**Hand-cranked malt mill for home brewers**

**Who and why**
- Home brewers buy malt whole because it keeps. Kitchen grinders shred the husk, which they need as a filter bed.

**Goals**
- Crack every kernel and leave the husk largely whole.
- Crushing gap: the owner can set it anywhere from 0.3 to 1.5 mm, and it stays put.
- One fill takes 4 kg of malt, milled by hand within 8 minutes.
- Grain runs down unaided: every surface it slides on is at least 40° from level.
- The hopper comes apart with hand tools.

**Use and loads**
- Steady cranking at about 60 rpm needs no more than 40 N at the hand.
- A stone will stall it some day: survive 150 N on the handle.
- Survive a 100 N knock at the hopper's rim.
- 25 brews a year for ten years.
- Kept in a dry kitchen or garage, and brushed clean. Parts near the malt are free of lead.

**Size and mass**
- Within 450 × 350 mm with the crank turning, and 360 mm above the board.
- 5 kg at most.

**Must fit**
- The owner's board: screws come up from below into four M6 threads at 165.5 × 74 mm, round an opening. A bucket stands beneath. The crank side may overhang.
- A household drill with a 13 mm chuck, in place of the crank, up to 200 rpm.

**Business**
- 3,000 a year.
- Works cost about €80, for a shelf price near €190.
- The maker is a small metalworking firm with sheet, welding, milling and turning equipment. Local suppliers offer casting, plastics and rubber moulding, extrusion, heat treatment, plating, anodising and powder coating, and there are the usual catalogue parts.

# The design

## What the malt and the hand ask for

A barley kernel is about 3 mm thick. Squeezed to 1 mm in one bite, its husk tears, so I want two gentler bites.

I estimate 6 N m at the shaft while milling, to be tested. A stalled mill sees 150 N on the crank. Ten years of brewing is 8 min × 60 rpm × 250 brews = 120,000 turns, which is little for a bearing.

## Two bites from three rollers

| Choice | Taken | What loses, and why |
|---|---|---|
| Crushing | Three 37 mm rollers, two gaps | Two rollers: drawing a 3 mm kernel into a 0.3 mm gap as gently as 37 mm rollers draw it into 1.6 mm takes 74 mm rollers, about 10 kg the pair, or 4.5 kg as tube with a 6 mm wall, where three such 37 mm rollers weigh 2.4 kg |
| Turning the idlers | The grain drags them | Gears: more parts to pay for, and they must mesh while the centres move 1.6 mm |
| Gap setting | Eccentric bearing at each end | Sliding blocks: a guided slot and a feed screw in each plate, where a round bore will do |
| Bearings | Plain flanged bushes | Ball bearings: they need seals against flour, and 120,000 turns don't earn their price |
| Hopper | Screwed sheet | Welded: doesn't come apart. Moulded: a tool at, say, €30,000 adds €10 to each mill in the first year |

The drive roller and upper idler lie 38.6 mm apart, a fixed first gap of 1.6 mm. The lower roller hangs beneath them and makes the second gap against the drive roller.

The two idlers turn the same way, so the space between them must not become an escape. I put the adjusters' axis 37.9 mm from the drive roller's and 38.8 mm from the idler's. With the second gap at 1.05 mm, the idlers stand 1.19 mm apart. That space is always wider than the set gap, but it stays below the first gap up to a setting of about 1.45 mm.

## Rollers that fill the owner's hole pattern

The base holes put the plates' centres 165.5 mm apart. Less one 12.7 mm plate, that leaves 152.8 mm. The bush flanges stand 0.65 mm proud at each end and the rollers get 0.5 mm of float, so they are 151 mm long.

A cut diamond knurl, 2 mm in pitch and 0.8 mm deep, draws the kernels in. At 60 rpm the surface moves 116 mm/s. The second gap, set at 1.05 mm, is the narrower one. Full, it passes 116 × 1.05 × 151 = 18 cm³/s, or about 36 kg/h at 0.55 kg/l.

Solid bar would make the rollers heavy: three at 1.27 kg are 3.8 kg, and the mill would weigh 6.2 kg. So each is bored 25 mm wide and 135 mm deep from its left end, and closed with a 15 mm plug that carries the left journal. The hollow that remains, 120 mm long, saves 0.46 kg a roller, and the mill comes to about 4.8 kg. The shaft stays in one piece with the drive roller, so a stall's torque crosses no joint. The plugs take only their bushes' load; the 150 N test must show that they stay tight. Boring and plugging cost more than solid bar, and the added cost has to be worked out.

## Setting each end of the second gap

Each adjuster carries its bush 0.8 mm off centre, so half a turn moves the roller's end 1.6 mm. A stopped groove under the lock screw limits it to that half turn, from 0.1 to 1.7 mm, so each gap occurs once. A dot on the knob shows where the eccentric points.

The owner may leave the knobs at opposite stops. The roller then leans 1.6 mm in 157 mm, or 10.2 mrad. Its bushes are only 5.5 mm long with 0.06 mm of play, which allows 10.9 mrad; tolerances must leave at least 0.056 mm of that play. A 10 mm bush would allow 6 and bind.

## The crank against the hopper

The hand force wants a long crank, but the hopper leans out over it. With the crank's own weight to lift, 140 mm would take 45 N and 150 mm 42 N. At 160 mm it is 6 N m / 0.16 m = 37.5 N, and 2.1 N for the weight makes 39.6 N, to be measured in milling since the 6 N m is estimated. On a 75 mm shaft the axle's stud would then pass the hopper by only 0.3 mm, too little beside a thin wall that can be dented. The shaft is therefore 82 mm long, and the stud passes by 7 mm. A stall puts 4.8 to 8 kN on the arm's screw and bends the longer shaft harder, which the 150 N test must cover.

The arm slides on a 12 mm shaft, which the drill's chuck also takes. An M6 screw stands 4 mm deep in a pocket in the shaft and drives it like a pin.

## A hopper with steep walls

The walls rise 232 mm from a 156 × 25 mm throat to a mouth of about 320 × 277 mm, which gives about 9 litres. Side walls stand 61.5° from level and end walls 70.5°. The side panels reach below the covers' bends to 2 mm above the rollers. A folded deflector at each end leads grain off the plate tops at 46.5°.

The two covers carry the hopper and also tie, space and square the plates. They are 2 mm thick against 1.5 mm for the panels, which cuts bending stress by a factor of 1.8.

## Pieces, materials and processes

At 3,000 a year I avoid dedicated moulds and castings.

| Piece | Material | Process, and what it asks |
|---|---|---|
| End plates | Aluminium 6061-T6 | Sawn from 88.9 × 12.7 mm flat bar; bored and recessed from the inner face in one set-up |
| Rollers | Steel C45, oiled | Bar, bored from the left end and plugged, then turned with the tailstock and knurled; flat and pocket milled in the drive roller; centre holes, chamfers |
| Roller plugs | Steel C45, oiled | Turned to a press fit, 25 H7/s6; journal finished in the roller, so that it runs true |
| Adjusters | Steel C45, zinc plated | Turned; offset seat and groove milled; room for plating |
| Covers, end panels, deflectors | Aluminium 5052-H32 | Laser cut, folded; one radius per thickness, holes clear of bends |
| Side panels | Aluminium 5052-H32 | Laser cut, flat |
| Rim trim | EPDM rubber | Extruded, mitred, glued into a loop |
| Arm | Aluminium 6061-T6 | Milled from flat bar |
| Grip | Aluminium 6061-T6 | Turned, bored through from one end |
| Grip axle | Steel C45, zinc plated | Turned, threaded, socket broached |

Bought: oil-soaked bronze bushes for the upper rollers, PTFE-lined bushes for the lower, plastic ones for the grip, a circlip, wing screws, and standard screws, nuts and washers.

## Order of assembly

1. Press in the bushes. Fit the left adjuster, stand the three rollers, already plugged, in the left plate, then add the right plate and its adjuster.
2. Screw each side panel to its cover and set both covers on the plates. Tighten the two rear screws first, which draw the plates square, then the four top bolts.
3. Add the end panels, the deflectors, the wing screws with their jam nuts, and the trim.
4. Bolt the axle to the arm, slide on the grip and fit its circlip. Slide the arm on the shaft and run its screw into the pocket.

## Check against the brief

| Target | Verdict |
|---|---|
| Kernels cracked, husk whole | To be tested by sieving; a little grain may slip between the idlers |
| Gap 0.3 to 1.5 mm | Met: 0.1 to 1.7 mm, less 0.08 mm at either end for play |
| Setting stays put | To be tested; only friction under the wing screws holds it |
| 4 kg a fill | Met: 9 l × 0.55 = 4.95 kg |
| 8 minutes | To be tested; about 7 by the sum above, but over 8 at settings below about 0.86 mm, and 23 at 0.3 mm. The buyer must be asked at which gap the 8 minutes count |
| Slopes of 40° | Met on the sheets' faces: 46.5° on the deflectors, 42° in their corners. Missed on the deflectors' top edges, at 19.5°, and on the panel screws' heads |
| Hopper comes apart | Met: 20 M4 screws and nuts, once the push-on trim is pulled off |
| 40 N at the hand | To be tested: 6 N m / 0.16 m = 37.5 N, or 39.6 N when lifting the crank, if the estimated 6 N m holds |
| 150 N, stalled | To be tested. Shaft bending is about 107 MPa, or 162 combined with the torque, and the axle's 140. The arm's screw works hardest: 24 N m puts 4.8 kN on it at the pocket's mouth, 240 MPa of shear, but 8 kN and 400 MPa if it bears at mid-depth, where an 8.8 screw yields at about 370. A 10.9 screw has to be worked out first, bending included |
| 100 N at the rim | To be tested; 100 N × 232 mm over the 25 mm throat puts about 0.9 kN on a cover's ledge, whose bending must be calculated before release |
| Ten years | To be tested |
| No lead near the malt | Met for the steel pieces: C45, not leaded free-cutting steel. The PTFE-lined bushes are ordered in a lead-free grade. Aluminium 6061 and 5052 have no lead added; the bronze bushes' supplier must still confirm the same |
| 450 × 350 × 360 mm | Met: about 409 × 347 × 325 mm |
| 5 kg | Met: about 4.8 kg with the bored rollers |
| Board holes, 13 mm chuck | Met: M6 at 165.5 × 74 mm; 68 mm of shaft stands out. Running at 200 rpm is to be tested |
| €80 | Not costed; plain steel rollers, no gears, plain bushes and cut sheet serve it, but boring and plugging the rollers adds to it, so every piece needs a price before release |

Other trade-offs I accept:
- The grip sweeps 107 mm below the board's top, so board and bucket must end within 136 mm of the mill's middle on that side. Whether the buyer's do is open, and has to be asked.
- The rollers rust if washed.
- Clearance in the covers' slots lets the rollers' float come out between 0.3 and 0.7 mm.
- The panel screws' heads and the deflectors' 1.5 mm top edges lie inside the hopper, where a stray kernel may lodge. This stays open: the edges must be bevelled to shed grain inward, and flatter heads found.

design.py (build123d, millimetres) builds the pieces and their assembly, and ends with product, the parts list, where each made piece names the folder of its shop programs. Its other words: bodies: what moves as one, the first standing still; joins: how the copies of a body hold; joints: a tree, each at 0 in the pose drawn; after: joints that move first; holds_by: the pair that keeps a setting, or hand, or load; flexible: thin and springy; stops: copies that meet at the end of a range; loops: pins that close a linkage; order: each copy with the way it comes from, and how far; show: about six seconds of the product at work; stands: false if it is held, hung or bolted down; mounted: what a wall, door or bench holds; comes_out: pulls right out; along: threaded on before the wire is fixed; edge: stands at a table's edge; carries: the load of its use; yearly: how many are made in a year; spec: the ratings, loads, sizes and flows of such a product.

FILE: design.py
"""Hand-cranked three-roller malt mill. The rollers lie along x, with the crank at +x."""
from math import acos, asin, ceil, cos, degrees, radians, sin, sqrt, tan

from build123d import *


# End plates, from 3 1/2 x 1/2 inch flat bar
PLATE_W, PLATE_T, PLATE_H = 88.9, 12.7, 90
PLATE_CHAMFER = 2  # clears the covers' bends
BOLT_X, BASE_Y = 165.5 / 2, 74 / 2  # four M6 holes underneath for the owner's board
BOLT_Y = 35  # top bolts, set in 2 mm so that the covers' holes stay clear of their bends
BOLT_D, BOLT_CLEAR = 6, 6.6
BOLT_L, WASHER_T = 12, 1.6
TAP_DRILL, TAP_DEPTH, DRILL_DEPTH = 5, 13, 17
LOCK_RELIEF = 20  # the lock screw's hole is clear for this depth, then tapped
INSIDE_X, OUTSIDE_X = BOLT_X - PLATE_T / 2, BOLT_X + PLATE_T / 2

# Rollers. Their diamond knurl is cut, so its points stay on the turned diameter; they are drawn plain
ROLLER_D, ROLLER_L = 37, 151
KNURL_PITCH, KNURL_DEPTH = 2, 0.8
UPPER_GAP, LEAST_GAP, OFFSET = 1.6, 0.1, 0.8  # the lower gap runs from 0.1 to 1.7
IDLER_GAP = 1
UPPER_Y, UPPER_Z = (ROLLER_D + UPPER_GAP) / 2, 67
DRIVE_REACH, IDLER_REACH = ROLLER_D + LEAST_GAP + OFFSET, ROLLER_D + IDLER_GAP + OFFSET  # to the adjusters' axis
LOWER_Y = (DRIVE_REACH**2 - IDLER_REACH**2) / (4 * UPPER_Y)  # a little toward the drive roller, in place of a larger eccentric
LOWER_Z = UPPER_Z - sqrt(DRIVE_REACH**2 - (UPPER_Y + LOWER_Y)**2)
PLAY, END_FLOAT = 0.04, 0.5
JOURNAL_D, JOURNAL_L = 10, 12
LOWER_JOURNAL_D, LOWER_JOURNAL_L, LOWER_PLAY = 8, 6.5, 0.06  # short and slack enough to run free with the knobs at opposite stops
SHAFT_D, SHAFT_L = 12, 82  # fits a 13 mm drill chuck, and holds the crank clear of the hopper
FLAT_DEPTH, FLAT_L = 1, 50
POCKET_D, POCKET_DEPTH, POCKET_END = 6.1, 4, 8  # in the flat: the arm's screw stands in it, drives like a pin and places the arm
CENTRE_D, EDGE = 4, 0.5  # 60 degree centre holes; chamfers
HOLLOW_D, HOLLOW_L, PLUG_L = 25, 120, 15  # each roller is bored from its left end, and a pressed plug carries that journal
PLUG_PRESS = 0.04  # the plug is so much larger than its bore: the middle of s6

# Flanged bushes: bore, outside, length in all, the flange's diameter and thickness
UPPER_BUSH = (JOURNAL_D, 13, 10, 16, 1.5)  # a stock length, which ends 3 mm inside the plate
DRIVE_BUSH = (SHAFT_D, 15, 12, 18, 1.5)
LOWER_BUSH = (LOWER_JOURNAL_D, 10, 5.5, 15, 1)  # thin-walled, so that the lock screw can't crush the barrel round it
THRUST_X = (ROLLER_L + END_FLOAT) / 2  # the flanges stand proud of the plates and take the rollers' ends
RECESS_D, RECESS_DEPTH = 19, THRUST_X + UPPER_BUSH[4] - INSIDE_X  # the upper flanges seat on its floor

# Eccentric adjusters and their locks
KNOB_D, KNOB_L, KNOB_CHAMFER = 20, 17, 1  # knurled beyond the collar
COLLAR_D, COLLAR_L = 21, 8
BARREL_D, BARREL_PLAY = 19, 0.06
SEAT_DEPTH, SEAT_CHAMFER = 6.5, 0.8  # the chamfer clears the bend of the bush's flange
BARREL_L = OUTSIDE_X - THRUST_X - LOWER_BUSH[4]
GROOVE_D, GROOVE_W, GROOVE_END_R = 15, 6.3, 5  # its round ends stop the knob against the slackened lock screw
SWING, GROOVE_OVERRUN = 180, 1  # degrees from the least gap to the widest; the groove's cutter runs a little further
LEAST_LEAN = degrees(asin((UPPER_Y + LOWER_Y) / DRIVE_REACH))  # at the least gap the eccentric points so far forward of upright
GROOVE_FROM, GROOVE_ARC = 90 - LEAST_LEAN - GROOVE_OVERRUN, SWING + 2 * GROOVE_OVERRUN  # degrees from the eccentric
MARK_D, MARK_DEPTH, MARK_AT = 2, 0.4, 6.5  # a dot on the knob shows where its eccentric points
SETTING = 100  # degrees from the least gap: about 1 mm
LOCK_L = 50
WING_SPAN, WING_H, WING_T, WING_R = 27, 13.5, 2.5, 5.5
WING_POSE = (-65, 25)  # where the left and right wings come tight

# Hopper. Its origin lies midway between the tops of the plates.
SHEET, COVER_T = 1.5, 2  # the covers carry the hopper and are thicker; each is bent to a radius of its own thickness
BEND_R, COVER_R = SHEET, COVER_T
COVER_SLOT = (6.2, 7)  # close on the bolts along the rollers, so that the covers space and square the plates; long across the bend
HOPPER_H, SIDE_LEAN, END_LEAN = 232, 28.5, 19.5
THROAT_X, THROAT_Y = 78, 12.5
SKIRT_H = 89.5
FLANGE_X, FLANGE_H = 69, 38  # heights on a wall are measured up its slope
PANEL_X, WING_X = 71, 57.5
PANEL_DROP = 5.5  # the side panels end just over the rollers
SEAM = 1  # the wings end beside the flanges instead of running under them, so that every screw clamps solid sheet
TIP_H = 1  # the end panels stand just clear of the plates
SCREW_D, SCREW_L, SCREW_CLEAR = 4, 10, 4.5
LAP_X, LAP_FIRST, LAP_PITCH = 64, 47, 99
LAP_SCREWS = [(LAP_X, LAP_FIRST + i * LAP_PITCH) for i in range(3)]
FLANGE_SCREWS = [(-51, 30), (0, 14.5), (51, 30)]
TIP_SCREW = 37
DEFLECTOR_TOP, DEFLECTOR_KNEE, DEFLECTOR_LEG = 52, 25, 36
DEFLECTOR_BEND, DEFLECTOR_GAP = 24, 0.5
DEFLECTOR_EAR = 4  # from so far below the knee the leg reaches out to the wings, so that no kernel slips past
CORNER_R = 2
TRIM_W, TRIM_H, TRIM_R = 5.8, 7, 1.5
TRIM_SLOT, TRIM_GRIP = 3.4, 5  # the channel takes a lap of two sheets
TRIM_MOUTH, TRIM_LIP, TRIM_BEAD = 1, 1.5, 0.5  # a lip on the inner leg and a bead on the outer close it to less than one sheet

# Crank
CRANK_R, ARM_W, ARM_T = 160, 26, 12
ARM_X = ROLLER_L / 2 + SHAFT_L - POCKET_END - ARM_T / 2
ARM_SCREW_L = 20
GRIP_L, GRIP_D, GRIP_NECK, GRIP_SWELL, GRIP_END_R = 86, 27, 17, 46, 5
AXLE_D, AXLE_HOLE, AXLE_COLLAR_D, AXLE_COLLAR_L = 8, 8.1, 15, 2.5  # the nut draws the collar against the arm
AXLE_OUT, AXLE_THREAD_L = 7, 15  # how far it stands out of the arm for the nut; its thread ends inside the arm
NUT_RECESS_D, NUT_RECESS_DEPTH = 20, 6  # sinks the washer and lock nut clear of the hopper, and takes a 13 mm socket
KEY_AF, KEY_DEPTH = 4, 5  # an ISO 2936 hex key holds the axle through the grip's open end while the nut is tightened to 15 N m
KEY_PILOT, KEY_PILOT_DEPTH, KEY_MOUTH = 4.1, 7, 5  # the drilled hole leaves room for the broach's chips
GRIP_BUSH = (AXLE_D, 10, 10, 15, 1)  # one from each end of the grip's bore
GRIP_SEAT, GRIP_COUNTERBORE, GRIP_FLOAT = 68, 16, 0.4
CLIP_T, CLIP_GROOVE_D, CLIP_GROOVE_W, AXLE_TIP = 0.8, 7.6, 0.9, 2  # DIN 471 circlip for an 8 mm shaft
GRIP_Z = AXLE_COLLAR_L + GRIP_FLOAT / 2 + GRIP_BUSH[4]  # from the arm's outer face
CLIP_Z = GRIP_Z + GRIP_SEAT + GRIP_BUSH[4] + GRIP_FLOAT / 2
AXLE_L = CLIP_Z + CLIP_GROOVE_W + AXLE_TIP
CRANK_POSE = 18  # degrees below level

X, Y, Z = Vector(1, 0, 0), Vector(0, 1, 0), Vector(0, 0, 1)
UP = (Align.CENTER, Align.CENTER, Align.MIN)
DOWN = (Align.CENTER, Align.CENTER, Align.MAX)


def wall(foot, along, lean):
    """A hopper wall: x runs along it, y up its slope, z outward."""
    upright = along.cross(Z)
    return Plane(foot, along, upright * cos(radians(lean)) - Z * sin(radians(lean)))


SIDE = wall((0, -THROAT_Y, 0), X, SIDE_LEAN)  # between the front panel and what laps it
END = wall((THROAT_X, 0, 0), Y, END_LEAN)  # inside of the right end panel
WING_BEND = degrees(acos(SIDE.z_dir.dot(END.z_dir)))


def corner(height, side=-BEND_R, end=-BEND_R):
    """A point at the front right corner, so far outside each wall; by default on the bend's axis."""
    x = THROAT_X + height * tan(radians(END_LEAN)) + end / cos(radians(END_LEAN))
    y = THROAT_Y + height * tan(radians(SIDE_LEAN)) + side / cos(radians(SIDE_LEAN))
    return Vector(x, -y, height)


def on(plane, point):
    """A point's place in a sketch on that plane."""
    local = plane.to_local_coords(point)
    return local.X, local.Y


def both_sides(*points):
    """The points, then their mirror images."""
    return [*points, *[(-x, y) for x, y in reversed(points)]]


SIDE_RIM, END_RIM = on(SIDE, corner(HOPPER_H))[1], on(END, corner(HOPPER_H))[1]
FLANGE_ROOT = (COVER_R + COVER_T) / tan(radians(90 - SIDE_LEAN) / 2)
MITRE = Plane(corner(HOPPER_H, SHEET / 2, SHEET / 2), z_dir=SIDE.z_dir - END.z_dir)
LONG_RIM = Plane(SIDE.from_local_coords((0, SIDE_RIM, SHEET / 2)), SIDE.x_dir, SIDE.z_dir)
SHORT_RIM = Plane(END.from_local_coords((0, END_RIM, SHEET / 2)), END.x_dir, END.z_dir)


def blind_thread(plane):
    """An M6 hole that ends in the drill's point."""
    point = TAP_DRILL / 2 / tan(radians(59))
    with BuildPart(plane, mode=Mode.PRIVATE) as hole:
        Cylinder(BOLT_D / 2, TAP_DEPTH, align=DOWN)
        Cylinder(TAP_DRILL / 2, DRILL_DEPTH, align=DOWN)
        with Locations((0, 0, -DRILL_DEPTH)):
            Cone(0, TAP_DRILL / 2, point, align=DOWN)
    return hole.part


def end_plate(drive_seat, inward):
    """Seats for two bushes and an adjuster; the lock screw enters the front edge. The rollers lie toward inward x."""
    with BuildPart() as plate:
        Box(PLATE_T, PLATE_W, PLATE_H, align=UP)
        chamfer(plate.edges().filter_by(Axis.X).group_by(Axis.Z)[-1], PLATE_CHAMFER)
        for y, z, d in (-UPPER_Y, UPPER_Z, drive_seat), (UPPER_Y, UPPER_Z, UPPER_BUSH[1]), (LOWER_Y, LOWER_Z, BARREL_D):
            with Locations(Plane.YZ * Pos(y, z)):
                Hole(d / 2)
        for way in -1, 1:
            with Locations(Plane((inward * PLATE_T / 2, way * UPPER_Y, UPPER_Z), z_dir=X * inward)):
                Cylinder(RECESS_D / 2, RECESS_DEPTH, align=DOWN, mode=Mode.SUBTRACT)
            add(blind_thread(Plane((0, way * BOLT_Y, PLATE_H))), mode=Mode.SUBTRACT)
            add(blind_thread(Plane((0, way * BASE_Y, 0), z_dir=-Z)), mode=Mode.SUBTRACT)
        add(blind_thread(Plane((0, PLATE_W / 2, LOWER_Z), z_dir=Y)), mode=Mode.SUBTRACT)
        with Locations(Plane((0, -PLATE_W / 2, LOWER_Z), z_dir=-Y)):
            Cylinder(BOLT_D / 2, PLATE_W / 2, align=DOWN, mode=Mode.SUBTRACT)
            Cylinder(BOLT_CLEAR / 2, LOCK_RELIEF, align=DOWN, mode=Mode.SUBTRACT)
    return plate.part


def make_left_plate():
    return end_plate(UPPER_BUSH[1], 1)


def make_right_plate():
    return end_plate(DRIVE_BUSH[1], -1)


def journal(d, length, play):
    """Stands on z = 0 and runs in a bush of bore d."""
    with BuildPart(mode=Mode.PRIVATE) as stub:
        Cylinder((d - play) / 2, length, align=UP)
        chamfer(stub.edges().group_by(Axis.Z)[-1], EDGE)
        with Locations((0, 0, length)):
            Cone(0, CENTRE_D / 2, CENTRE_D / 2 / tan(radians(30)), align=DOWN, mode=Mode.SUBTRACT)
    return stub.part


def roller(d, length, play=PLAY):
    """Along z, about its middle, with its right journal; bored from the left for a plug."""
    with BuildPart() as body:
        Cylinder(ROLLER_D / 2, ROLLER_L)
        chamfer(body.edges().filter_by(GeomType.CIRCLE), EDGE)
        with Locations((0, 0, -ROLLER_L / 2)):
            Cylinder(HOLLOW_D / 2, PLUG_L + HOLLOW_L, align=UP, mode=Mode.SUBTRACT)
        add(Pos(0, 0, ROLLER_L / 2) * journal(d, length, play))
    return body.part


def roller_plug(d, length, play=PLAY):
    """Lies flush with the roller's left end at z = 0, with the journal above."""
    with BuildPart() as stopper:
        Cylinder((HOLLOW_D + PLUG_PRESS) / 2, PLUG_L, align=DOWN)
        chamfer(stopper.edges().group_by(Axis.Z)[0], EDGE)
        add(journal(d, length, play))
    return stopper.part


def make_drive_roller():
    with BuildPart() as drive:
        add(roller(SHAFT_D, SHAFT_L))
        with Locations((0, FLAT_DEPTH - SHAFT_D / 2, ROLLER_L / 2 + SHAFT_L)):
            Box(SHAFT_D, FLAT_DEPTH, FLAT_L, align=(Align.CENTER, Align.MAX, Align.MAX), mode=Mode.SUBTRACT)
        with Locations(Plane((0, FLAT_DEPTH - SHAFT_D / 2, ROLLER_L / 2 + SHAFT_L - POCKET_END), z_dir=-Y)):
            Cylinder(POCKET_D / 2, POCKET_DEPTH, align=DOWN, mode=Mode.SUBTRACT)
    return drive.part


def make_upper_roller():
    return roller(JOURNAL_D, JOURNAL_L)


def make_lower_roller():
    return roller(LOWER_JOURNAL_D, LOWER_JOURNAL_L, LOWER_PLAY)


def make_upper_plug():
    return roller_plug(JOURNAL_D, JOURNAL_L)


def make_lower_plug():
    return roller_plug(LOWER_JOURNAL_D, LOWER_JOURNAL_L, LOWER_PLAY)


def adjuster(hand):
    """The barrel's inner end is at z = 0, the knob above; the bush's seat is offset toward +x. Left and right differ in the groove."""
    with BuildPart() as plug:
        Cylinder((BARREL_D - BARREL_PLAY) / 2, BARREL_L, align=UP)
        chamfer(plug.edges().group_by(Axis.Z)[0], EDGE)
        with Locations((0, 0, BARREL_L)):
            Cylinder(COLLAR_D / 2, COLLAR_L, align=UP)
            Cylinder(KNOB_D / 2, KNOB_L, align=UP)
        chamfer(plug.edges().group_by(Axis.Z)[-1], KNOB_CHAMFER)
        with BuildSketch(Plane.XY.offset(BARREL_L - PLATE_T / 2)):
            with BuildLine(mode=Mode.PRIVATE):
                path = CenterArc((0, 0), GROOVE_D / 2 + GROOVE_END_R, hand * GROOVE_FROM, hand * GROOVE_ARC)
            SlotArc(path, 2 * GROOVE_END_R)
        extrude(amount=GROOVE_W / 2, both=True, mode=Mode.SUBTRACT)
        with Locations((OFFSET, 0, 0)):
            Cylinder(LOWER_BUSH[1] / 2, SEAT_DEPTH, align=UP, mode=Mode.SUBTRACT)
        chamfer(plug.edges().group_by(Axis.Z)[0].sort_by(SortBy.RADIUS)[0], SEAT_CHAMFER)
        with Locations((MARK_AT, 0, BARREL_L + KNOB_L)):
            Hole(MARK_D / 2, MARK_DEPTH)
    return plug.part


def make_left_adjuster():
    return adjuster(-1)


def make_right_adjuster():
    return adjuster(1)


def make_cover():
    """Skirt, ledge and sloping flange, as at the front; the ledge lies on the plates at z = 0."""
    skirt = -PLATE_W / 2
    tips = [SIDE.from_local_coords((0, FLANGE_H, z)) for z in (0, COVER_T)]
    convex = [(skirt - COVER_T, COVER_T), (-THROAT_Y, 0)]
    concave = [(skirt, 0), (-THROAT_Y - COVER_T / tan(radians(90 - SIDE_LEAN) / 2), COVER_T)]
    with BuildPart() as cover:
        with BuildSketch(Plane.YZ) as section:
            Polygon((skirt, -SKIRT_H), concave[0], convex[1], *[(p.Y, p.Z) for p in tips],
                    concave[1], convex[0], (skirt - COVER_T, -SKIRT_H), align=None)
            for points, radius in (convex, COVER_R + COVER_T), (concave, COVER_R):
                fillet([section.vertices().sort_by_distance((*p, 0))[0] for p in points], radius)
        extrude(amount=OUTSIDE_X, both=True)
        with BuildSketch(SIDE):
            with Locations((0, FLANGE_ROOT)):
                Rectangle(2 * OUTSIDE_X, FLANGE_H, align=(Align.CENTER, Align.MIN))
            Polygon(*both_sides((OUTSIDE_X, FLANGE_ROOT), (FLANGE_X, FLANGE_H)), align=None, mode=Mode.SUBTRACT)
            with Locations(*FLANGE_SCREWS):
                Circle(SCREW_CLEAR / 2)
        extrude(amount=COVER_T, mode=Mode.SUBTRACT)
        for face, y in (Plane.XY, -BOLT_Y), (Plane.XZ.offset(PLATE_W / 2), LOWER_Z - PLATE_H):
            with BuildSketch(face):
                with Locations((-BOLT_X, y), (BOLT_X, y)):
                    SlotOverall(COVER_SLOT[1], COVER_SLOT[0], rotation=90)
            extrude(amount=COVER_T, mode=Mode.SUBTRACT)
    return cover.part


def make_side_panel():
    with BuildPart() as panel:
        with BuildSketch():
            with Locations((0, -PANEL_DROP)):
                RectangleRounded(2 * PANEL_X, PANEL_DROP + SIDE_RIM, CORNER_R, align=(Align.CENTER, Align.MIN))
            with Locations(*FLANGE_SCREWS, *both_sides(*LAP_SCREWS)):
                Circle(SCREW_CLEAR / 2, mode=Mode.SUBTRACT)
        extrude(amount=-SHEET)
    return panel.part


def make_end_panel():
    """A blunt triangle whose two wings wrap round the corners, as at the right."""
    fold = Axis(corner(0), corner(HOPPER_H) - corner(0))
    notch = (FLANGE_X + SEAM / 2, FLANGE_H + SEAM)  # from here the wing follows the flange's slanted end
    slant = SIDE.x_dir * (FLANGE_H - FLANGE_ROOT) + SIDE.y_dir * (OUTSIDE_X - FLANGE_X)
    low, high = fold.intersect(Plane(SIDE.from_local_coords(notch), z_dir=slant)), corner(HOPPER_H)
    tip = fold.intersect(Plane(END.from_local_coords((0, TIP_H)), z_dir=END.y_dir))
    with BuildPart() as panel:
        with BuildSketch(SIDE) as wing:
            Polygon(on(SIDE, low), on(SIDE, high), (WING_X, SIDE_RIM), (WING_X, notch[1]), notch, align=None)
            fillet(wing.vertices().group_by(Axis.X)[0], CORNER_R)
            with Locations(*LAP_SCREWS):
                Circle(SCREW_CLEAR / 2, mode=Mode.SUBTRACT)
        extrude(amount=SHEET)
        with BuildSketch(Plane(low, SIDE.z_dir, SIDE.z_dir.cross(fold.direction))):
            with Locations((BEND_R, 0)):
                Rectangle(SHEET, (high - low).length, align=Align.MIN)
        revolve(axis=fold, revolution_arc=WING_BEND)
        mirror(about=Plane.XZ)
        with BuildSketch(END):
            Polygon(*both_sides(on(END, high), on(END, tip)), align=None)
            with Locations((0, TIP_SCREW)):
                Circle(SCREW_CLEAR / 2, mode=Mode.SUBTRACT)
        extrude(amount=SHEET)
    return panel.part


def make_deflector():
    """Lies inside the end panel's tip and leads the grain in over the rollers."""
    fold = Axis(END.from_local_coords((0, DEFLECTOR_KNEE, -SHEET - BEND_R)), END.x_dir)
    back = Plane(END.from_local_coords((0, DEFLECTOR_KNEE)), END.x_dir, END.z_dir)
    turn = END.z_dir.rotate(Axis.Y, DEFLECTOR_BEND)
    leg = Plane(fold.position + turn * (SHEET + BEND_R), END.x_dir, turn)

    def edge(plane, y, inset=SHEET):
        height = plane.from_local_coords((0, y)).Z
        return -corner(height, -inset - DEFLECTOR_GAP).Y, y

    knee = edge(leg, 0)[0]
    step = (PANEL_X + SHEET + DEFLECTOR_GAP - leg.origin.X) / leg.y_dir.X  # where the leg comes between the side panels
    with BuildPart() as deflector:
        with BuildSketch(back) as face:
            Polygon(*both_sides((knee, 0), edge(back, DEFLECTOR_TOP - DEFLECTOR_KNEE)), align=None)
            fillet(face.vertices().group_by(Axis.Y)[-1], CORNER_R)
            with Locations((0, TIP_SCREW - DEFLECTOR_KNEE)):
                Circle(SCREW_CLEAR / 2, mode=Mode.SUBTRACT)
        extrude(amount=-SHEET)
        revolve(deflector.faces().sort_by(Axis(back.origin, END.y_dir))[0], fold, DEFLECTOR_BEND)
        with BuildSketch(leg):
            Polygon(*both_sides(edge(leg, -DEFLECTOR_LEG), edge(leg, step), edge(leg, step, 0), edge(leg, -DEFLECTOR_EAR, 0), (knee, 0)), align=None)
        extrude(amount=-SHEET)
    return deflector.part


def trim_mitre(rim):
    """The cut at the +x end of a trim strip: a point, and the normal toward the strip's middle."""
    point = rim.to_local_coords(MITRE.origin)
    normal = rim.to_local_coords(rim.origin + MITRE.z_dir)
    if point.X < 0:
        point.X, normal.X = -point.X, -normal.X
    return Plane(point, z_dir=normal if normal.X < 0 else -normal)

def trim_section():
    """The rubber channel; x runs up the wall from the end panel's edge, y outward from its middle."""
    jaw = TRIM_MOUTH / 2
    outer, inner = jaw + TRIM_BEAD, jaw + TRIM_BEAD - TRIM_SLOT
    low, high = TRIM_LIP - TRIM_GRIP, 2 * TRIM_LIP - TRIM_GRIP
    with BuildSketch() as section:
        with Locations((TRIM_H / 2 - TRIM_GRIP, (outer + inner) / 2)):
            Rectangle(TRIM_H, TRIM_W)
        fillet(section.vertices().group_by(Axis.X)[-1], TRIM_R)
        fillet(section.vertices().group_by(Axis.X)[0], EDGE)
        Polygon((0, outer), (high, outer), (high, jaw), (low, jaw), (-TRIM_GRIP, outer),
                (-TRIM_GRIP, inner), (low, -jaw), (high, -jaw), (low, inner), (0, inner), align=None, mode=Mode.SUBTRACT)
    return section.sketch


def trim(rim):
    """A length of channel along x, mitred at both ends."""
    mitre = trim_mitre(rim)
    with BuildPart() as strip:
        extrude(Plane.YZ * trim_section(), mitre.origin.X + TRIM_H, dir=X)
        split(bisect_by=mitre)
        mirror(about=Plane.YZ)
    return strip.part


def make_long_trim():
    return trim(LONG_RIM)


def make_short_trim():
    return trim(SHORT_RIM)


def make_arm():
    with BuildPart() as arm:
        with BuildSketch():
            SlotCenterPoint((CRANK_R / 2, 0), (0, 0), ARM_W)
            Circle(SHAFT_D / 2, mode=Mode.SUBTRACT)
            with Locations((CRANK_R, 0)):
                Circle(AXLE_HOLE / 2, mode=Mode.SUBTRACT)
        extrude(amount=ARM_T)
        faces = arm.faces().filter_by(Plane.XY)
        chamfer([edge for face in faces for edge in face.outer_wire().edges()], EDGE)
        with Locations(Plane.XZ * Pos(0, ARM_T / 2)):
            Cylinder(BOLT_D / 2, ARM_W, align=UP, mode=Mode.SUBTRACT)
        with Locations((CRANK_R, 0, 0)):
            Cylinder(NUT_RECESS_D / 2, NUT_RECESS_DEPTH, align=UP, mode=Mode.SUBTRACT)
    return arm.part

def make_grip():
    neck, full = GRIP_NECK / 2, GRIP_D / 2
    with BuildPart() as grip:
        with BuildSketch(Plane.XZ) as half:
            with BuildLine():
                Polyline((full, GRIP_SWELL), (full, GRIP_L), (GRIP_COUNTERBORE / 2, GRIP_L), (GRIP_COUNTERBORE / 2, GRIP_SEAT),
                         (GRIP_BUSH[1] / 2, GRIP_SEAT), (GRIP_BUSH[1] / 2, 0), (neck, 0))
                TangentArc((full, GRIP_SWELL), (neck, 0), tangent=(0, -1))
            make_face()
            fillet(half.vertices().sort_by_distance((full, GRIP_L, 0))[0], GRIP_END_R)
        revolve()
    return grip.part


def make_grip_axle():
    """The collar bears on the arm at z = 0, the stud points down, and the grip turns on the journal above."""
    with BuildPart() as axle:
        Cylinder(AXLE_D / 2, ARM_T + AXLE_OUT, align=DOWN)
        Cylinder(AXLE_COLLAR_D / 2, AXLE_COLLAR_L, align=UP)
        Cylinder((AXLE_D - PLAY) / 2, AXLE_L, align=UP)
        rims = axle.edges().filter_by(GeomType.CIRCLE).sort_by(Axis.Z)
        chamfer(rims[0], 2 * EDGE)
        chamfer(rims[-1], EDGE)
        with BuildSketch(Plane.XY.offset(CLIP_Z)):
            Circle(AXLE_D / 2)
            Circle(CLIP_GROOVE_D / 2, mode=Mode.SUBTRACT)
        extrude(amount=CLIP_GROOVE_W, mode=Mode.SUBTRACT)
        with Locations((0, 0, AXLE_L)):
            CounterSinkHole(KEY_PILOT / 2, KEY_MOUTH / 2, KEY_PILOT_DEPTH, counter_sink_angle=90)
        with Locations((0, 0, AXLE_L - KEY_PILOT_DEPTH)):
            Cone(0, KEY_PILOT / 2, KEY_PILOT / 2 / tan(radians(59)), align=DOWN, mode=Mode.SUBTRACT)
        with BuildSketch(Plane.XY.offset(AXLE_L)):
            RegularPolygon(KEY_AF / 2, 6, major_radius=False)
        extrude(amount=-KEY_DEPTH, mode=Mode.SUBTRACT)
    return axle.part


# Bought parts

def bush(bore, outside, length, flange, thickness):  # sintered bronze or plastic; the flange stands on z = 0
    with BuildPart() as part:
        Cylinder(flange / 2, thickness, align=UP)
        Cylinder(outside / 2, length - thickness, align=DOWN)
        Hole(bore / 2)
        rims = part.edges().filter_by(GeomType.CIRCLE).group_by(Axis.Z)
        chamfer(rims[0] + rims[-1], 0.4)
    return part.part


def make_lower_bush():  # wrapped strip, lined in the bore and on the flange's face, with its joint at -y
    bore, outside, length, flange, wall = LOWER_BUSH
    with BuildPart() as part:
        Cylinder(outside / 2, length - wall, align=DOWN)
        chamfer(part.edges().group_by(Axis.Z)[0], 0.3)
        Cylinder(flange / 2, wall, align=UP)
        Hole(bore / 2)
        fillet(part.edges().group_by(Axis.Z)[-1].sort_by(SortBy.RADIUS)[0], 0.9 * wall)
        Box(0.2, flange, 2 * length, align=(Align.CENTER, Align.MAX, Align.CENTER), mode=Mode.SUBTRACT)
    return part.part


def make_circlip():  # DIN 471 8 x 0.8, as it sits in its groove
    inner = CLIP_GROOVE_D / 2
    with BuildPart() as ring:
        with BuildSketch():
            with Locations((0, 0.3)):
                Circle(inner + 1.2)
            Rectangle(6.6, 2 * inner, align=(Align.CENTER, Align.MAX))
            Circle(inner + 3.2, mode=Mode.INTERSECT)
            Circle(inner, mode=Mode.SUBTRACT)
            Rectangle(1.8, 2 * inner, align=(Align.CENTER, Align.MAX), mode=Mode.SUBTRACT)
            with Locations((-2.1, -5.4), (2.1, -5.4)):
                Circle(0.6, mode=Mode.SUBTRACT)
        extrude(amount=CLIP_T)
    return ring.part


def hexagon(flats, height):
    with BuildPart(mode=Mode.PRIVATE) as part:
        Cylinder(flats / sqrt(3), height, align=UP)
        chamfer(part.edges().filter_by(GeomType.CIRCLE), flats * 0.075)
        with BuildSketch():
            RegularPolygon(flats / 2, 6, major_radius=False)
        extrude(amount=height, mode=Mode.INTERSECT)
    return part.part


def shank(d, length):
    with BuildPart(mode=Mode.PRIVATE) as part:
        Cylinder(d / 2, length, align=DOWN)
        chamfer(part.edges().group_by(Axis.Z)[0], d / 10)
    return part.part


def nut(d, flats, height):
    with BuildPart() as part:
        add(hexagon(flats, height))
        Hole(d / 2)
    return part.part


def lock_nut(d, flats, height, crown_d, crown_h):  # ISO 10511 M4 and ISO 7040 M8, with a nylon insert in its crown
    with BuildPart() as part:
        add(hexagon(flats, height))
        with Locations((0, 0, height)):
            Cylinder(crown_d / 2, crown_h, align=UP)
        chamfer(part.edges().group_by(Axis.Z)[-1], d / 8)
        Hole(d / 2)
    return part.part


def hex_bolt(d, length, flats, height):
    with BuildPart() as part:
        add([hexagon(flats, height), shank(d, length)])
    return part.part


def plain_washer(bore, outside):  # ISO 7089 M6 and M8
    with BuildPart() as part:
        Cylinder(outside / 2, WASHER_T, align=UP)
        Hole(bore / 2)
    return part.part


def make_panel_screw():  # ISO 7045 M4
    with BuildPart() as part:
        Cylinder(4, 3.1, align=UP)
        fillet(part.edges().group_by(Axis.Z)[-1], 1.8)
        add(shank(SCREW_D, SCREW_L))
        with BuildSketch(Plane.XY.offset(3.1)):
            Rectangle(4.2, 1)
            Rectangle(1, 4.2)
        extrude(amount=-2, mode=Mode.SUBTRACT)
    return part.part


def make_wing_screw():  # M6, American form
    with BuildPart() as part:
        Cone(5.5, 4.5, 4.5, align=UP)
        add(shank(BOLT_D, LOCK_L))
        with BuildSketch(Plane.XZ):
            with Locations((WING_SPAN / 2 - WING_R, WING_H - WING_R)):
                Circle(WING_R)
            with Locations((3, 2.5)):
                Rectangle(2, 3)
            make_hull()
            mirror(about=Plane.YZ)
        extrude(amount=WING_T / 2, both=True)
    return part.part


# Places
HOPPER = Pos(0, 0, PLATE_H)
HALVES = [HOPPER, HOPPER * Rot(0, 0, 180)]  # front and right, then rear and left
THROW_ANGLE = radians(SETTING - LEAST_LEAN)
THROW = Vector(0, sin(THROW_ANGLE), cos(THROW_ANGLE))  # the way the eccentrics point
DRIVE_AT, IDLER_AT, KNOB_AT = Vector(0, -UPPER_Y, UPPER_Z), Vector(0, UPPER_Y, UPPER_Z), Vector(0, LOWER_Y, LOWER_Z)
LOWER_AT = KNOB_AT + THROW * OFFSET
LOWER_SPAN = X * (THRUST_X + LOWER_BUSH[2] / 2)  # to the middle of a lower bush
ARM_WAY = Vector(0, -cos(radians(CRANK_POSE)), -sin(radians(CRANK_POSE)))
GRIP_AT = DRIVE_AT + ARM_WAY * CRANK_R
SKIRT_Y = PLATE_W / 2 + COVER_T
LOCK_TIP_Y, LOCK_THREAD_Y = LOWER_Y - GROOVE_D / 2, LOCK_RELIEF - PLATE_W / 2


def axial(centre, x=0, way=1, across=Y):
    """A place at x on a line along the rollers, with z toward +x or -x."""
    return Plane(centre + Vector(x, 0, 0), across, (way, 0, 0)).location


def edgewise(x, y, turn=0):
    """A place on a lock screw's or rear screw's axis, with z outward."""
    return Plane((x, y, LOWER_Z), (1, 0, 0), (0, y, 0)).location * Rot(0, 0, turn)


def copies(name, *numbers):
    return [f"{name}-{n}" for n in numbers]


def fasten(plane, half, numbers):
    """Steps that put screws through a wall from inside and run their nuts on."""
    outward = (HALVES[half] * plane.location).z_axis.direction
    return [{"put": copies("Panel screw", *numbers), "from": -outward, "travel": SCREW_L + 1},
            {"put": copies("Panel nut", *numbers), "from": outward, "travel": 7.5}]


def push_on(plane, half, name):
    return {"put": [f"{name}-{half + 1}"], "from": (HALVES[half] * plane.location).y_axis.direction, "travel": 10}


PANEL_SCREWS = [(half * plane.location * Pos(*spot), outer) for half in HALVES  # ten a half, each with the sheet under its nut
                for plane, spots, outer in ((SIDE, FLANGE_SCREWS, COVER_T), (SIDE, both_sides(*LAP_SCREWS), SHEET), (END, [(0, TIP_SCREW)], SHEET))
                for spot in spots]
FRAME_BOLTS = [*[Pos(x, y, PLATE_H + COVER_T) for x in (-BOLT_X, BOLT_X) for y in (-BOLT_Y, BOLT_Y)],
               *[edgewise(x, SKIRT_Y) for x in (-BOLT_X, BOLT_X)]]

if __name__ == "__main__":
    upper_bush, lower_bush, grip_bush, upper_plug = bush(*UPPER_BUSH), make_lower_bush(), bush(*GRIP_BUSH), make_upper_plug()
    cover, side_panel, end_panel, deflector = make_cover(), make_side_panel(), make_end_panel(), make_deflector()
    long_trim, short_trim, wing_screw, washer = make_long_trim(), make_short_trim(), make_wing_screw(), plain_washer(6.4, 12)
    panel_screw, panel_nut, jam_nut = make_panel_screw(), lock_nut(SCREW_D, 7, 3.2, 6.6, 1.8), nut(BOLT_D, 10, 5.2)
    frame_bolt = hex_bolt(BOLT_D, BOLT_L, 10, 4)
    crank = axial(DRIVE_AT, ARM_X, across=ARM_WAY)
    axle = crank * Pos(CRANK_R, 0, ARM_T)
    nut_seat = crank * Pos(CRANK_R, 0, NUT_RECESS_DEPTH) * Rot(180, 0, 0)
    assembly = Compound(children=[
        Pos(-BOLT_X, 0, 0) * make_left_plate(),  # Left plate-1
        Pos(BOLT_X, 0, 0) * make_right_plate(),  # Right plate-1
        *[axial(at, way * (INSIDE_X + RECESS_DEPTH), -way) * upper_bush for at, way in ((DRIVE_AT, -1), (IDLER_AT, -1), (IDLER_AT, 1))],  # Upper bush
        axial(DRIVE_AT, INSIDE_X + RECESS_DEPTH, -1) * bush(*DRIVE_BUSH),  # Drive bush-1
        *[axial(LOWER_AT, way * (OUTSIDE_X - BARREL_L), -way, Y * way) * lower_bush for way in (-1, 1)],  # Lower bush
        axial(KNOB_AT, BARREL_L - OUTSIDE_X, -1, THROW) * make_left_adjuster(),  # Left adjuster-1
        axial(KNOB_AT, OUTSIDE_X - BARREL_L, 1, THROW) * make_right_adjuster(),  # Right adjuster-1
        axial(DRIVE_AT, across=ARM_WAY) * make_drive_roller(),  # Drive roller-1
        axial(IDLER_AT) * make_upper_roller(),  # Upper roller-1
        axial(LOWER_AT) * make_lower_roller(),  # Lower roller-1
        *[axial(at, -ROLLER_L / 2, -1) * upper_plug for at in (DRIVE_AT, IDLER_AT)],  # Upper plug
        axial(LOWER_AT, -ROLLER_L / 2, -1) * make_lower_plug(),  # Lower plug-1
        *[half * cover for half in HALVES],  # Cover
        *[half * SIDE.location * side_panel for half in HALVES],  # Side panel
        *[half * end_panel for half in HALVES],  # End panel
        *[half * deflector for half in HALVES],  # Deflector
        *[half * LONG_RIM.location * long_trim for half in HALVES],  # Long trim
        *[half * SHORT_RIM.location * short_trim for half in HALVES],  # Short trim
        *[place * Pos(0, 0, -SHEET) * Rot(180, 0, 0) * panel_screw for place, _ in PANEL_SCREWS],  # Panel screw
        *[place * Pos(0, 0, outer) * panel_nut for place, outer in PANEL_SCREWS],  # Panel nut
        *[place * washer for place in FRAME_BOLTS],  # Washer
        *[place * Pos(0, 0, WASHER_T) * frame_bolt for place in FRAME_BOLTS],  # Frame bolt
        *[edgewise(x, LOCK_TIP_Y - LOCK_L, turn) * wing_screw for x, turn in zip((-BOLT_X, BOLT_X), WING_POSE)],  # Wing screw
        *[edgewise(x, -SKIRT_Y) * jam_nut for x in (-BOLT_X, BOLT_X)],  # Jam nut
        crank * make_arm(),  # Arm-1
        crank * Pos(0, FLAT_DEPTH + POCKET_DEPTH - SHAFT_D / 2 - ARM_SCREW_L, ARM_T / 2) * Rot(90, 0, 0) * hex_bolt(BOLT_D, ARM_SCREW_L, 10, 4),  # Arm screw-1
        axle * make_grip_axle(),  # Grip axle-1
        axle * Pos(0, 0, GRIP_Z) * make_grip(),  # Grip-1
        axle * Pos(0, 0, GRIP_Z) * Rot(180, 0, 0) * grip_bush,  # Grip bush-1
        axle * Pos(0, 0, GRIP_Z + GRIP_SEAT) * grip_bush,  # Grip bush-2
        axle * Pos(0, 0, CLIP_Z + CLIP_GROOVE_W - CLIP_T) * make_circlip(),  # Circlip-1
        nut_seat * plain_washer(8.4, 16),  # Axle washer-1
        nut_seat * Pos(0, 0, WASHER_T) * lock_nut(AXLE_D, 13, 6.8, 12.2, 2.4),  # Axle nut-1
    ])

PLATE = {"material": "aluminium 6061-T6", "finish": "aluminium"}
ROLLER = {"material": "steel C45", "finish": "steel"}  # cold-drawn, with food-grade oil; the mill is cleaned dry
PLATED = {"material": "steel C45", "finish": "zinc steel"}
PANEL = {"material": "aluminium 5052-H32", "finish": "aluminium"}
TRIM = {"material": "rubber EPDM", "finish": "black rubber"}
BRONZE = {"material": "sintered bronze SINT-A50, oil-soaked", "finish": "dark bronze"}
STAINLESS = {"material": "stainless steel 304", "finish": "stainless steel"}
LOCK_THREAD = {"male": False, "d": BOLT_D, "pitch": 1, "from": [0, LOCK_THREAD_Y, LOWER_Z], "to": [0, LOWER_Y - BARREL_D / 2, LOWER_Z]}
ARM_THREAD = {"male": False, "d": BOLT_D, "pitch": 1, "from": [0, -ARM_W / 2, ARM_T / 2], "to": [0, -SHAFT_D / 2, ARM_T / 2]}
AXLE_THREAD = {"male": True, "d": AXLE_D, "pitch": 1.25, "from": [0, 0, -ARM_T - AXLE_OUT], "to": [0, 0, AXLE_THREAD_L - ARM_T - AXLE_OUT]}
SIDES = ((1, "left", -BOLT_X), (2, "right", BOLT_X))
LOCK_TURNS = ceil(LOCK_TIP_Y - LOCK_THREAD_Y)  # until a wing screw is off its thread
UNLOCKED = {"left lock": 180, "right lock": 180}
KNOB_RANGE = [-SETTING, SWING - SETTING]
LOWER_TILT = degrees(LOWER_PLAY / LOWER_BUSH[2])

product = {
    "name": "Hand-cranked three-roller malt mill",
    "yearly": 3000,
    "pieces": {
        "Left plate": {"folder": "left_plate", "threads": [LOCK_THREAD], **PLATE},
        "Right plate": {"folder": "right_plate", "threads": [LOCK_THREAD], **PLATE},
        "Drive roller": {"folder": "drive_roller", **ROLLER},
        "Upper roller": {"folder": "upper_roller", **ROLLER},
        "Lower roller": {"folder": "lower_roller", **ROLLER},
        "Upper plug": {"folder": "upper_plug", **ROLLER},
        "Lower plug": {"folder": "lower_plug", **ROLLER},
        "Left adjuster": {"folder": "left_adjuster", **PLATED},
        "Right adjuster": {"folder": "right_adjuster", **PLATED},
        "Cover": {"folder": "cover", **PANEL},
        "Side panel": {"folder": "side_panel", **PANEL},
        "End panel": {"folder": "end_panel", **PANEL},
        "Deflector": {"folder": "deflector", **PANEL},
        "Long trim": {"folder": "long_trim", **TRIM},
        "Short trim": {"folder": "short_trim", **TRIM},
        "Arm": {"folder": "arm", "threads": [ARM_THREAD], **PLATE},
        "Grip": {"folder": "grip", **PLATE},
        "Grip axle": {"folder": "grip_axle", "threads": [AXLE_THREAD], **PLATED},
        "Upper bush": {"bought": "flanged sintered bush 10 x 13 x 10, flange 16 x 1.5", "grams": 4, **BRONZE},
        "Drive bush": {"bought": "flanged sintered bush 12 x 15 x 12, flange 18 x 1.5", "grams": 6, **BRONZE},
        "Lower bush": {"bought": "flanged composite bush 8 x 10 x 5.5, flange 15, lead-free", "material": "mild steel strip with sintered bronze and PTFE lining",
                       "finish": "tin-plated steel", "grams": 1.9},
        "Grip bush": {"bought": "flanged plain bush 8 x 10 x 10, flange 15, plastic", "material": "filled pa6 with solid lubricant",
                      "finish": "grey plastic", "grams": 0.55},
        "Circlip": {"bought": "shaft circlip DIN 471 8 x 0.8, groove 7.6 x 0.9", "material": "spring steel", "finish": "blackened spring steel",
                    "grams": 0.24, "flexible": True},
        "Panel screw": {"bought": "ISO7045 M4x10", **STAINLESS},
        "Panel nut": {"bought": "ISO10511 M4", **STAINLESS},
        "Washer": {"bought": "ISO7089 M6"},
        "Frame bolt": {"bought": "ISO4017 M6x12"},
        "Wing screw": {"bought": "wing screw M6 x 50, American form, zinc steel", "material": "steel 4.6", "finish": "zinc steel", "grams": 16,
                       "threads": [{"male": True, "d": BOLT_D, "pitch": 1, "from": [0, 0, -LOCK_L], "to": [0, 0, 0]}]},
        "Jam nut": {"bought": "ISO4032 M6"},
        "Arm screw": {"bought": "ISO4017 M6x20"},  # bought with a nylon locking patch on its thread
        "Axle washer": {"bought": "ISO7089 M8"},
        "Axle nut": {"bought": "ISO7040 M8"},
    },
    "bodies": {
        "frame": ["Left plate-1", "Right plate-1"],
        "crank": ["Drive roller-1", "Upper plug-1", "Arm-1", "Arm screw-1", "Grip axle-1", "Axle washer-1", "Axle nut-1", "Circlip-1"],
        "grip": ["Grip-1", "Grip bush-1", "Grip bush-2"],
        "upper roller": ["Upper roller-1", "Upper plug-2"],
        "lower roller": ["Lower roller-1", "Lower plug-1"],
        "left knob": ["Left adjuster-1", "Lower bush-1"],
        "right knob": ["Right adjuster-1", "Lower bush-2"],
        "left lock": ["Wing screw-1", "Jam nut-1"],
        "right lock": ["Wing screw-2", "Jam nut-2"],
    },
    "joins": [
        ["Upper bush-1", "Left plate-1", "press"], ["Upper bush-2", "Left plate-1", "press"],
        ["Upper bush-3", "Right plate-1", "press"], ["Drive bush-1", "Right plate-1", "press"],
        ["Lower bush-1", "Left adjuster-1", "press"], ["Lower bush-2", "Right adjuster-1", "press"],
        *[[f"Grip bush-{n}", "Grip-1", "press"] for n in (1, 2)],
        ["Upper plug-1", "Drive roller-1", "press"], ["Upper plug-2", "Upper roller-1", "press"], ["Lower plug-1", "Lower roller-1", "press"],
        # The trim's lip presses on the end panels and their wings, and folds back over the side panels; it is drawn straight and relaxed
        *[[f"Short trim-{n}", f"End panel-{n}", "clamp"] for n in (1, 2)],
        *[[f"Long trim-{n}", f"End panel-{m}", "clamp"] for n in (1, 2) for m in (1, 2)],
        *[[f"Long trim-{n}", f"Short trim-{m}", "glue"] for n in (1, 2) for m in (1, 2)],
    ],
    "joints": [
        {"name": "crank", "type": "hinge", "on": "frame", "moves": "crank", "at": DRIVE_AT, "axis": -X, "holds_by": "hand"},  # let go, it hangs down
        {"name": "grip", "type": "hinge", "on": "crank", "moves": "grip", "at": GRIP_AT + X * (ARM_X + ARM_T), "axis": X},
        {"name": "upper roller", "type": "hinge", "on": "frame", "moves": "upper roller", "at": IDLER_AT, "axis": X},
        # Each knob sets its own end of the lower roller, which tips within the play of its short bushes
        {"name": "lower roller", "type": "ball", "on": "left knob", "moves": "lower roller", "at": LOWER_AT - LOWER_SPAN, "axis": X,
         "range": {"tilt": [-LOWER_TILT, LOWER_TILT], "lean": [-LOWER_TILT, LOWER_TILT]}},
        *[joint for n, side, x in SIDES for joint in (
            {"name": f"{side} lock", "type": "screw", "on": "frame", "moves": f"{side} lock", "at": [x, -PLATE_W / 2, LOWER_Z],
             "axis": -Y, "pitch": 1, "range": [0, 360 * LOCK_TURNS], "comes_out": True},
            {"name": f"{side} knob", "type": "hinge", "on": "frame", "moves": f"{side} knob", "at": KNOB_AT + X * x, "axis": -X,
             "range": KNOB_RANGE, "after": UNLOCKED, "holds_by": [f"Wing screw-{n}", f"{side.title()} adjuster-1"]})],
    ],
    # The right journal is held both ways across its bush, and is free to slide and tip in it
    "loops": [{"between": ["right knob", "lower roller"], "type": "slot", "along": X, "at": LOWER_AT + LOWER_SPAN, "axis": axis} for axis in (Y, Z)],
    "stops": [{"joint": f"{side} {joint}", "at": at, "between": [f"Wing screw-{n}", f"{side.title()} adjuster-1"]}
              for n, side, _ in SIDES for joint, at in (("lock", 0), ("knob", KNOB_RANGE[0]), ("knob", KNOB_RANGE[1]))],
    "order": [
        {"put": ["Left plate-1"]},
        {"put": copies("Upper bush", 1, 2), "from": X, "travel": 15},
        *[{"group": f"adjuster {n}", "steps": [{"put": [f"{side} adjuster-1"]}, {"put": [f"Lower bush-{n}"], "from": way, "travel": 12}]}
          for n, side, way in ((1, "Left", X), (2, "Right", -X))],

        {"put": ["@adjuster 1"], "from": -X, "travel": 15},
        *[step for name, plug in (("Lower", "Lower plug-1"), ("Upper", "Upper plug-2"), ("Drive", "Upper plug-1")) for step in (
            {"group": f"{name.lower()} roller", "steps": [{"put": [f"{name} roller-1"]}, {"put": [plug], "from": -X, "travel": PLUG_L + 5}]},
            {"put": [f"@{name.lower()} roller"], "from": X, "travel": 15})],
        {"group": "right plate", "steps": [{"put": ["Right plate-1"]}, {"put": ["Upper bush-3", "Drive bush-1"], "from": -X, "travel": 15}]},
        {"put": ["@right plate"], "from": X, "travel": SHAFT_L + 5},
        {"put": ["@adjuster 2"], "from": X, "travel": 15},
        *[{"group": f"side {half + 1}", "steps": [
            {"put": [f"Cover-{half + 1}"]}, {"put": [f"Side panel-{half + 1}"], "from": Z, "travel": 50},
            *fasten(SIDE, half, range(10 * half + 1, 10 * half + 4))]} for half in (0, 1)],
        {"put": ["@side 1"], "path": [[0, 0, 5], [0, -60, 0]]},
        {"put": ["@side 2"], "path": [[0, 0, 5], [0, 60, 0]]},
        {"put": copies("Washer", 5, 6), "from": Y, "travel": 5},
        {"put": copies("Frame bolt", 5, 6), "from": Y, "travel": 13},  # first, to draw the plates' edges square against the rear skirt
        {"put": copies("Washer", 1, 2, 3, 4), "from": Z, "travel": 5},
        {"put": copies("Frame bolt", 1, 2, 3, 4), "from": Z, "travel": 13},
        {"put": ["End panel-1"], "from": X, "travel": 40},
        {"put": ["End panel-2"], "from": -X, "travel": 40},
        *[step for half in (0, 1) for step in fasten(SIDE, half, range(10 * half + 4, 10 * half + 10))],
        {"put": copies("Deflector", 1, 2), "from": Z, "travel": 240},
        *[step for half in (0, 1) for step in fasten(END, half, [10 * half + 10])],
        *[step for n in (1, 2) for step in (
            {"group": f"lock {n}", "steps": [{"put": [f"Wing screw-{n}"]}, {"put": [f"Jam nut-{n}"], "from": Y, "travel": LOCK_L}]},
            {"put": [f"@lock {n}"], "from": -Y, "travel": 40})],
        *[push_on(plane, half, name) for plane, name in ((SIDE, "Long trim"), (END, "Short trim")) for half in (0, 1)],
        {"group": "grip", "steps": [{"put": ["Grip-1"]}, {"put": ["Grip bush-1"], "from": -X, "travel": 12}, {"put": ["Grip bush-2"], "from": X, "travel": 30}]},
        {"group": "crank", "steps": [{"put": ["Arm-1"]}, {"put": ["Grip axle-1"], "from": X, "travel": 20},
                                     {"put": ["Axle washer-1"], "from": -X, "travel": 15}, {"put": ["Axle nut-1"], "from": -X, "travel": 15},
                                     {"put": ["@grip"], "from": X, "travel": AXLE_L}, {"put": ["Circlip-1"], "from": X, "travel": 20}]},
        {"put": ["@crank"], "from": X, "travel": 17},
        {"put": ["Arm screw-1"], "from": ARM_WAY.cross(X), "travel": 14},
    ],
    "show": [
        {"move": UNLOCKED, "seconds": 0.5},
        {"move": {"left knob": KNOB_RANGE[1], "right knob": KNOB_RANGE[1]}, "seconds": 0.6},
        {"move": {"left knob": -10}, "seconds": 0.5},
        {"move": {"right knob": -10}, "seconds": 0.5},
        {"move": {"left lock": 0, "right lock": 0}, "seconds": 0.5},
        {"move": {"crank": 1080, "grip": 1080, "upper roller": 1080, "lower roller.turn": 1080}, "seconds": 3.5, "steady": True},
    ],
    "stands": False,

    "mounted": ["Left plate-1", "Right plate-1"],  # screwed from below over an opening in the owner's board
    "edge": [1, 0, 110],  # the crank swings beyond the edge of the owner's board
    "carries": [{"on": copies("Side panel", 1, 2), "newtons": 53}],  # a full hopper
    "spec": {
        "size": [408, 326, 325],
        "grams": 5000,
        "mates": [["Left plate-1", "M6"], ["Right plate-1", "M6"]],
        "loads": [{"joint": "crank", "newton_metres": 6},  # milling
                  {"on": "Grip-1", "newtons": 150, "way": ARM_WAY.cross(-X)},  # a hand against stalled rollers
                  {"on": "End panel-1", "newtons": 100, "way": Y, "at": corner(HOPPER_H, 0, 0) + Z * PLATE_H}],  # a knock at the rim
    },
}
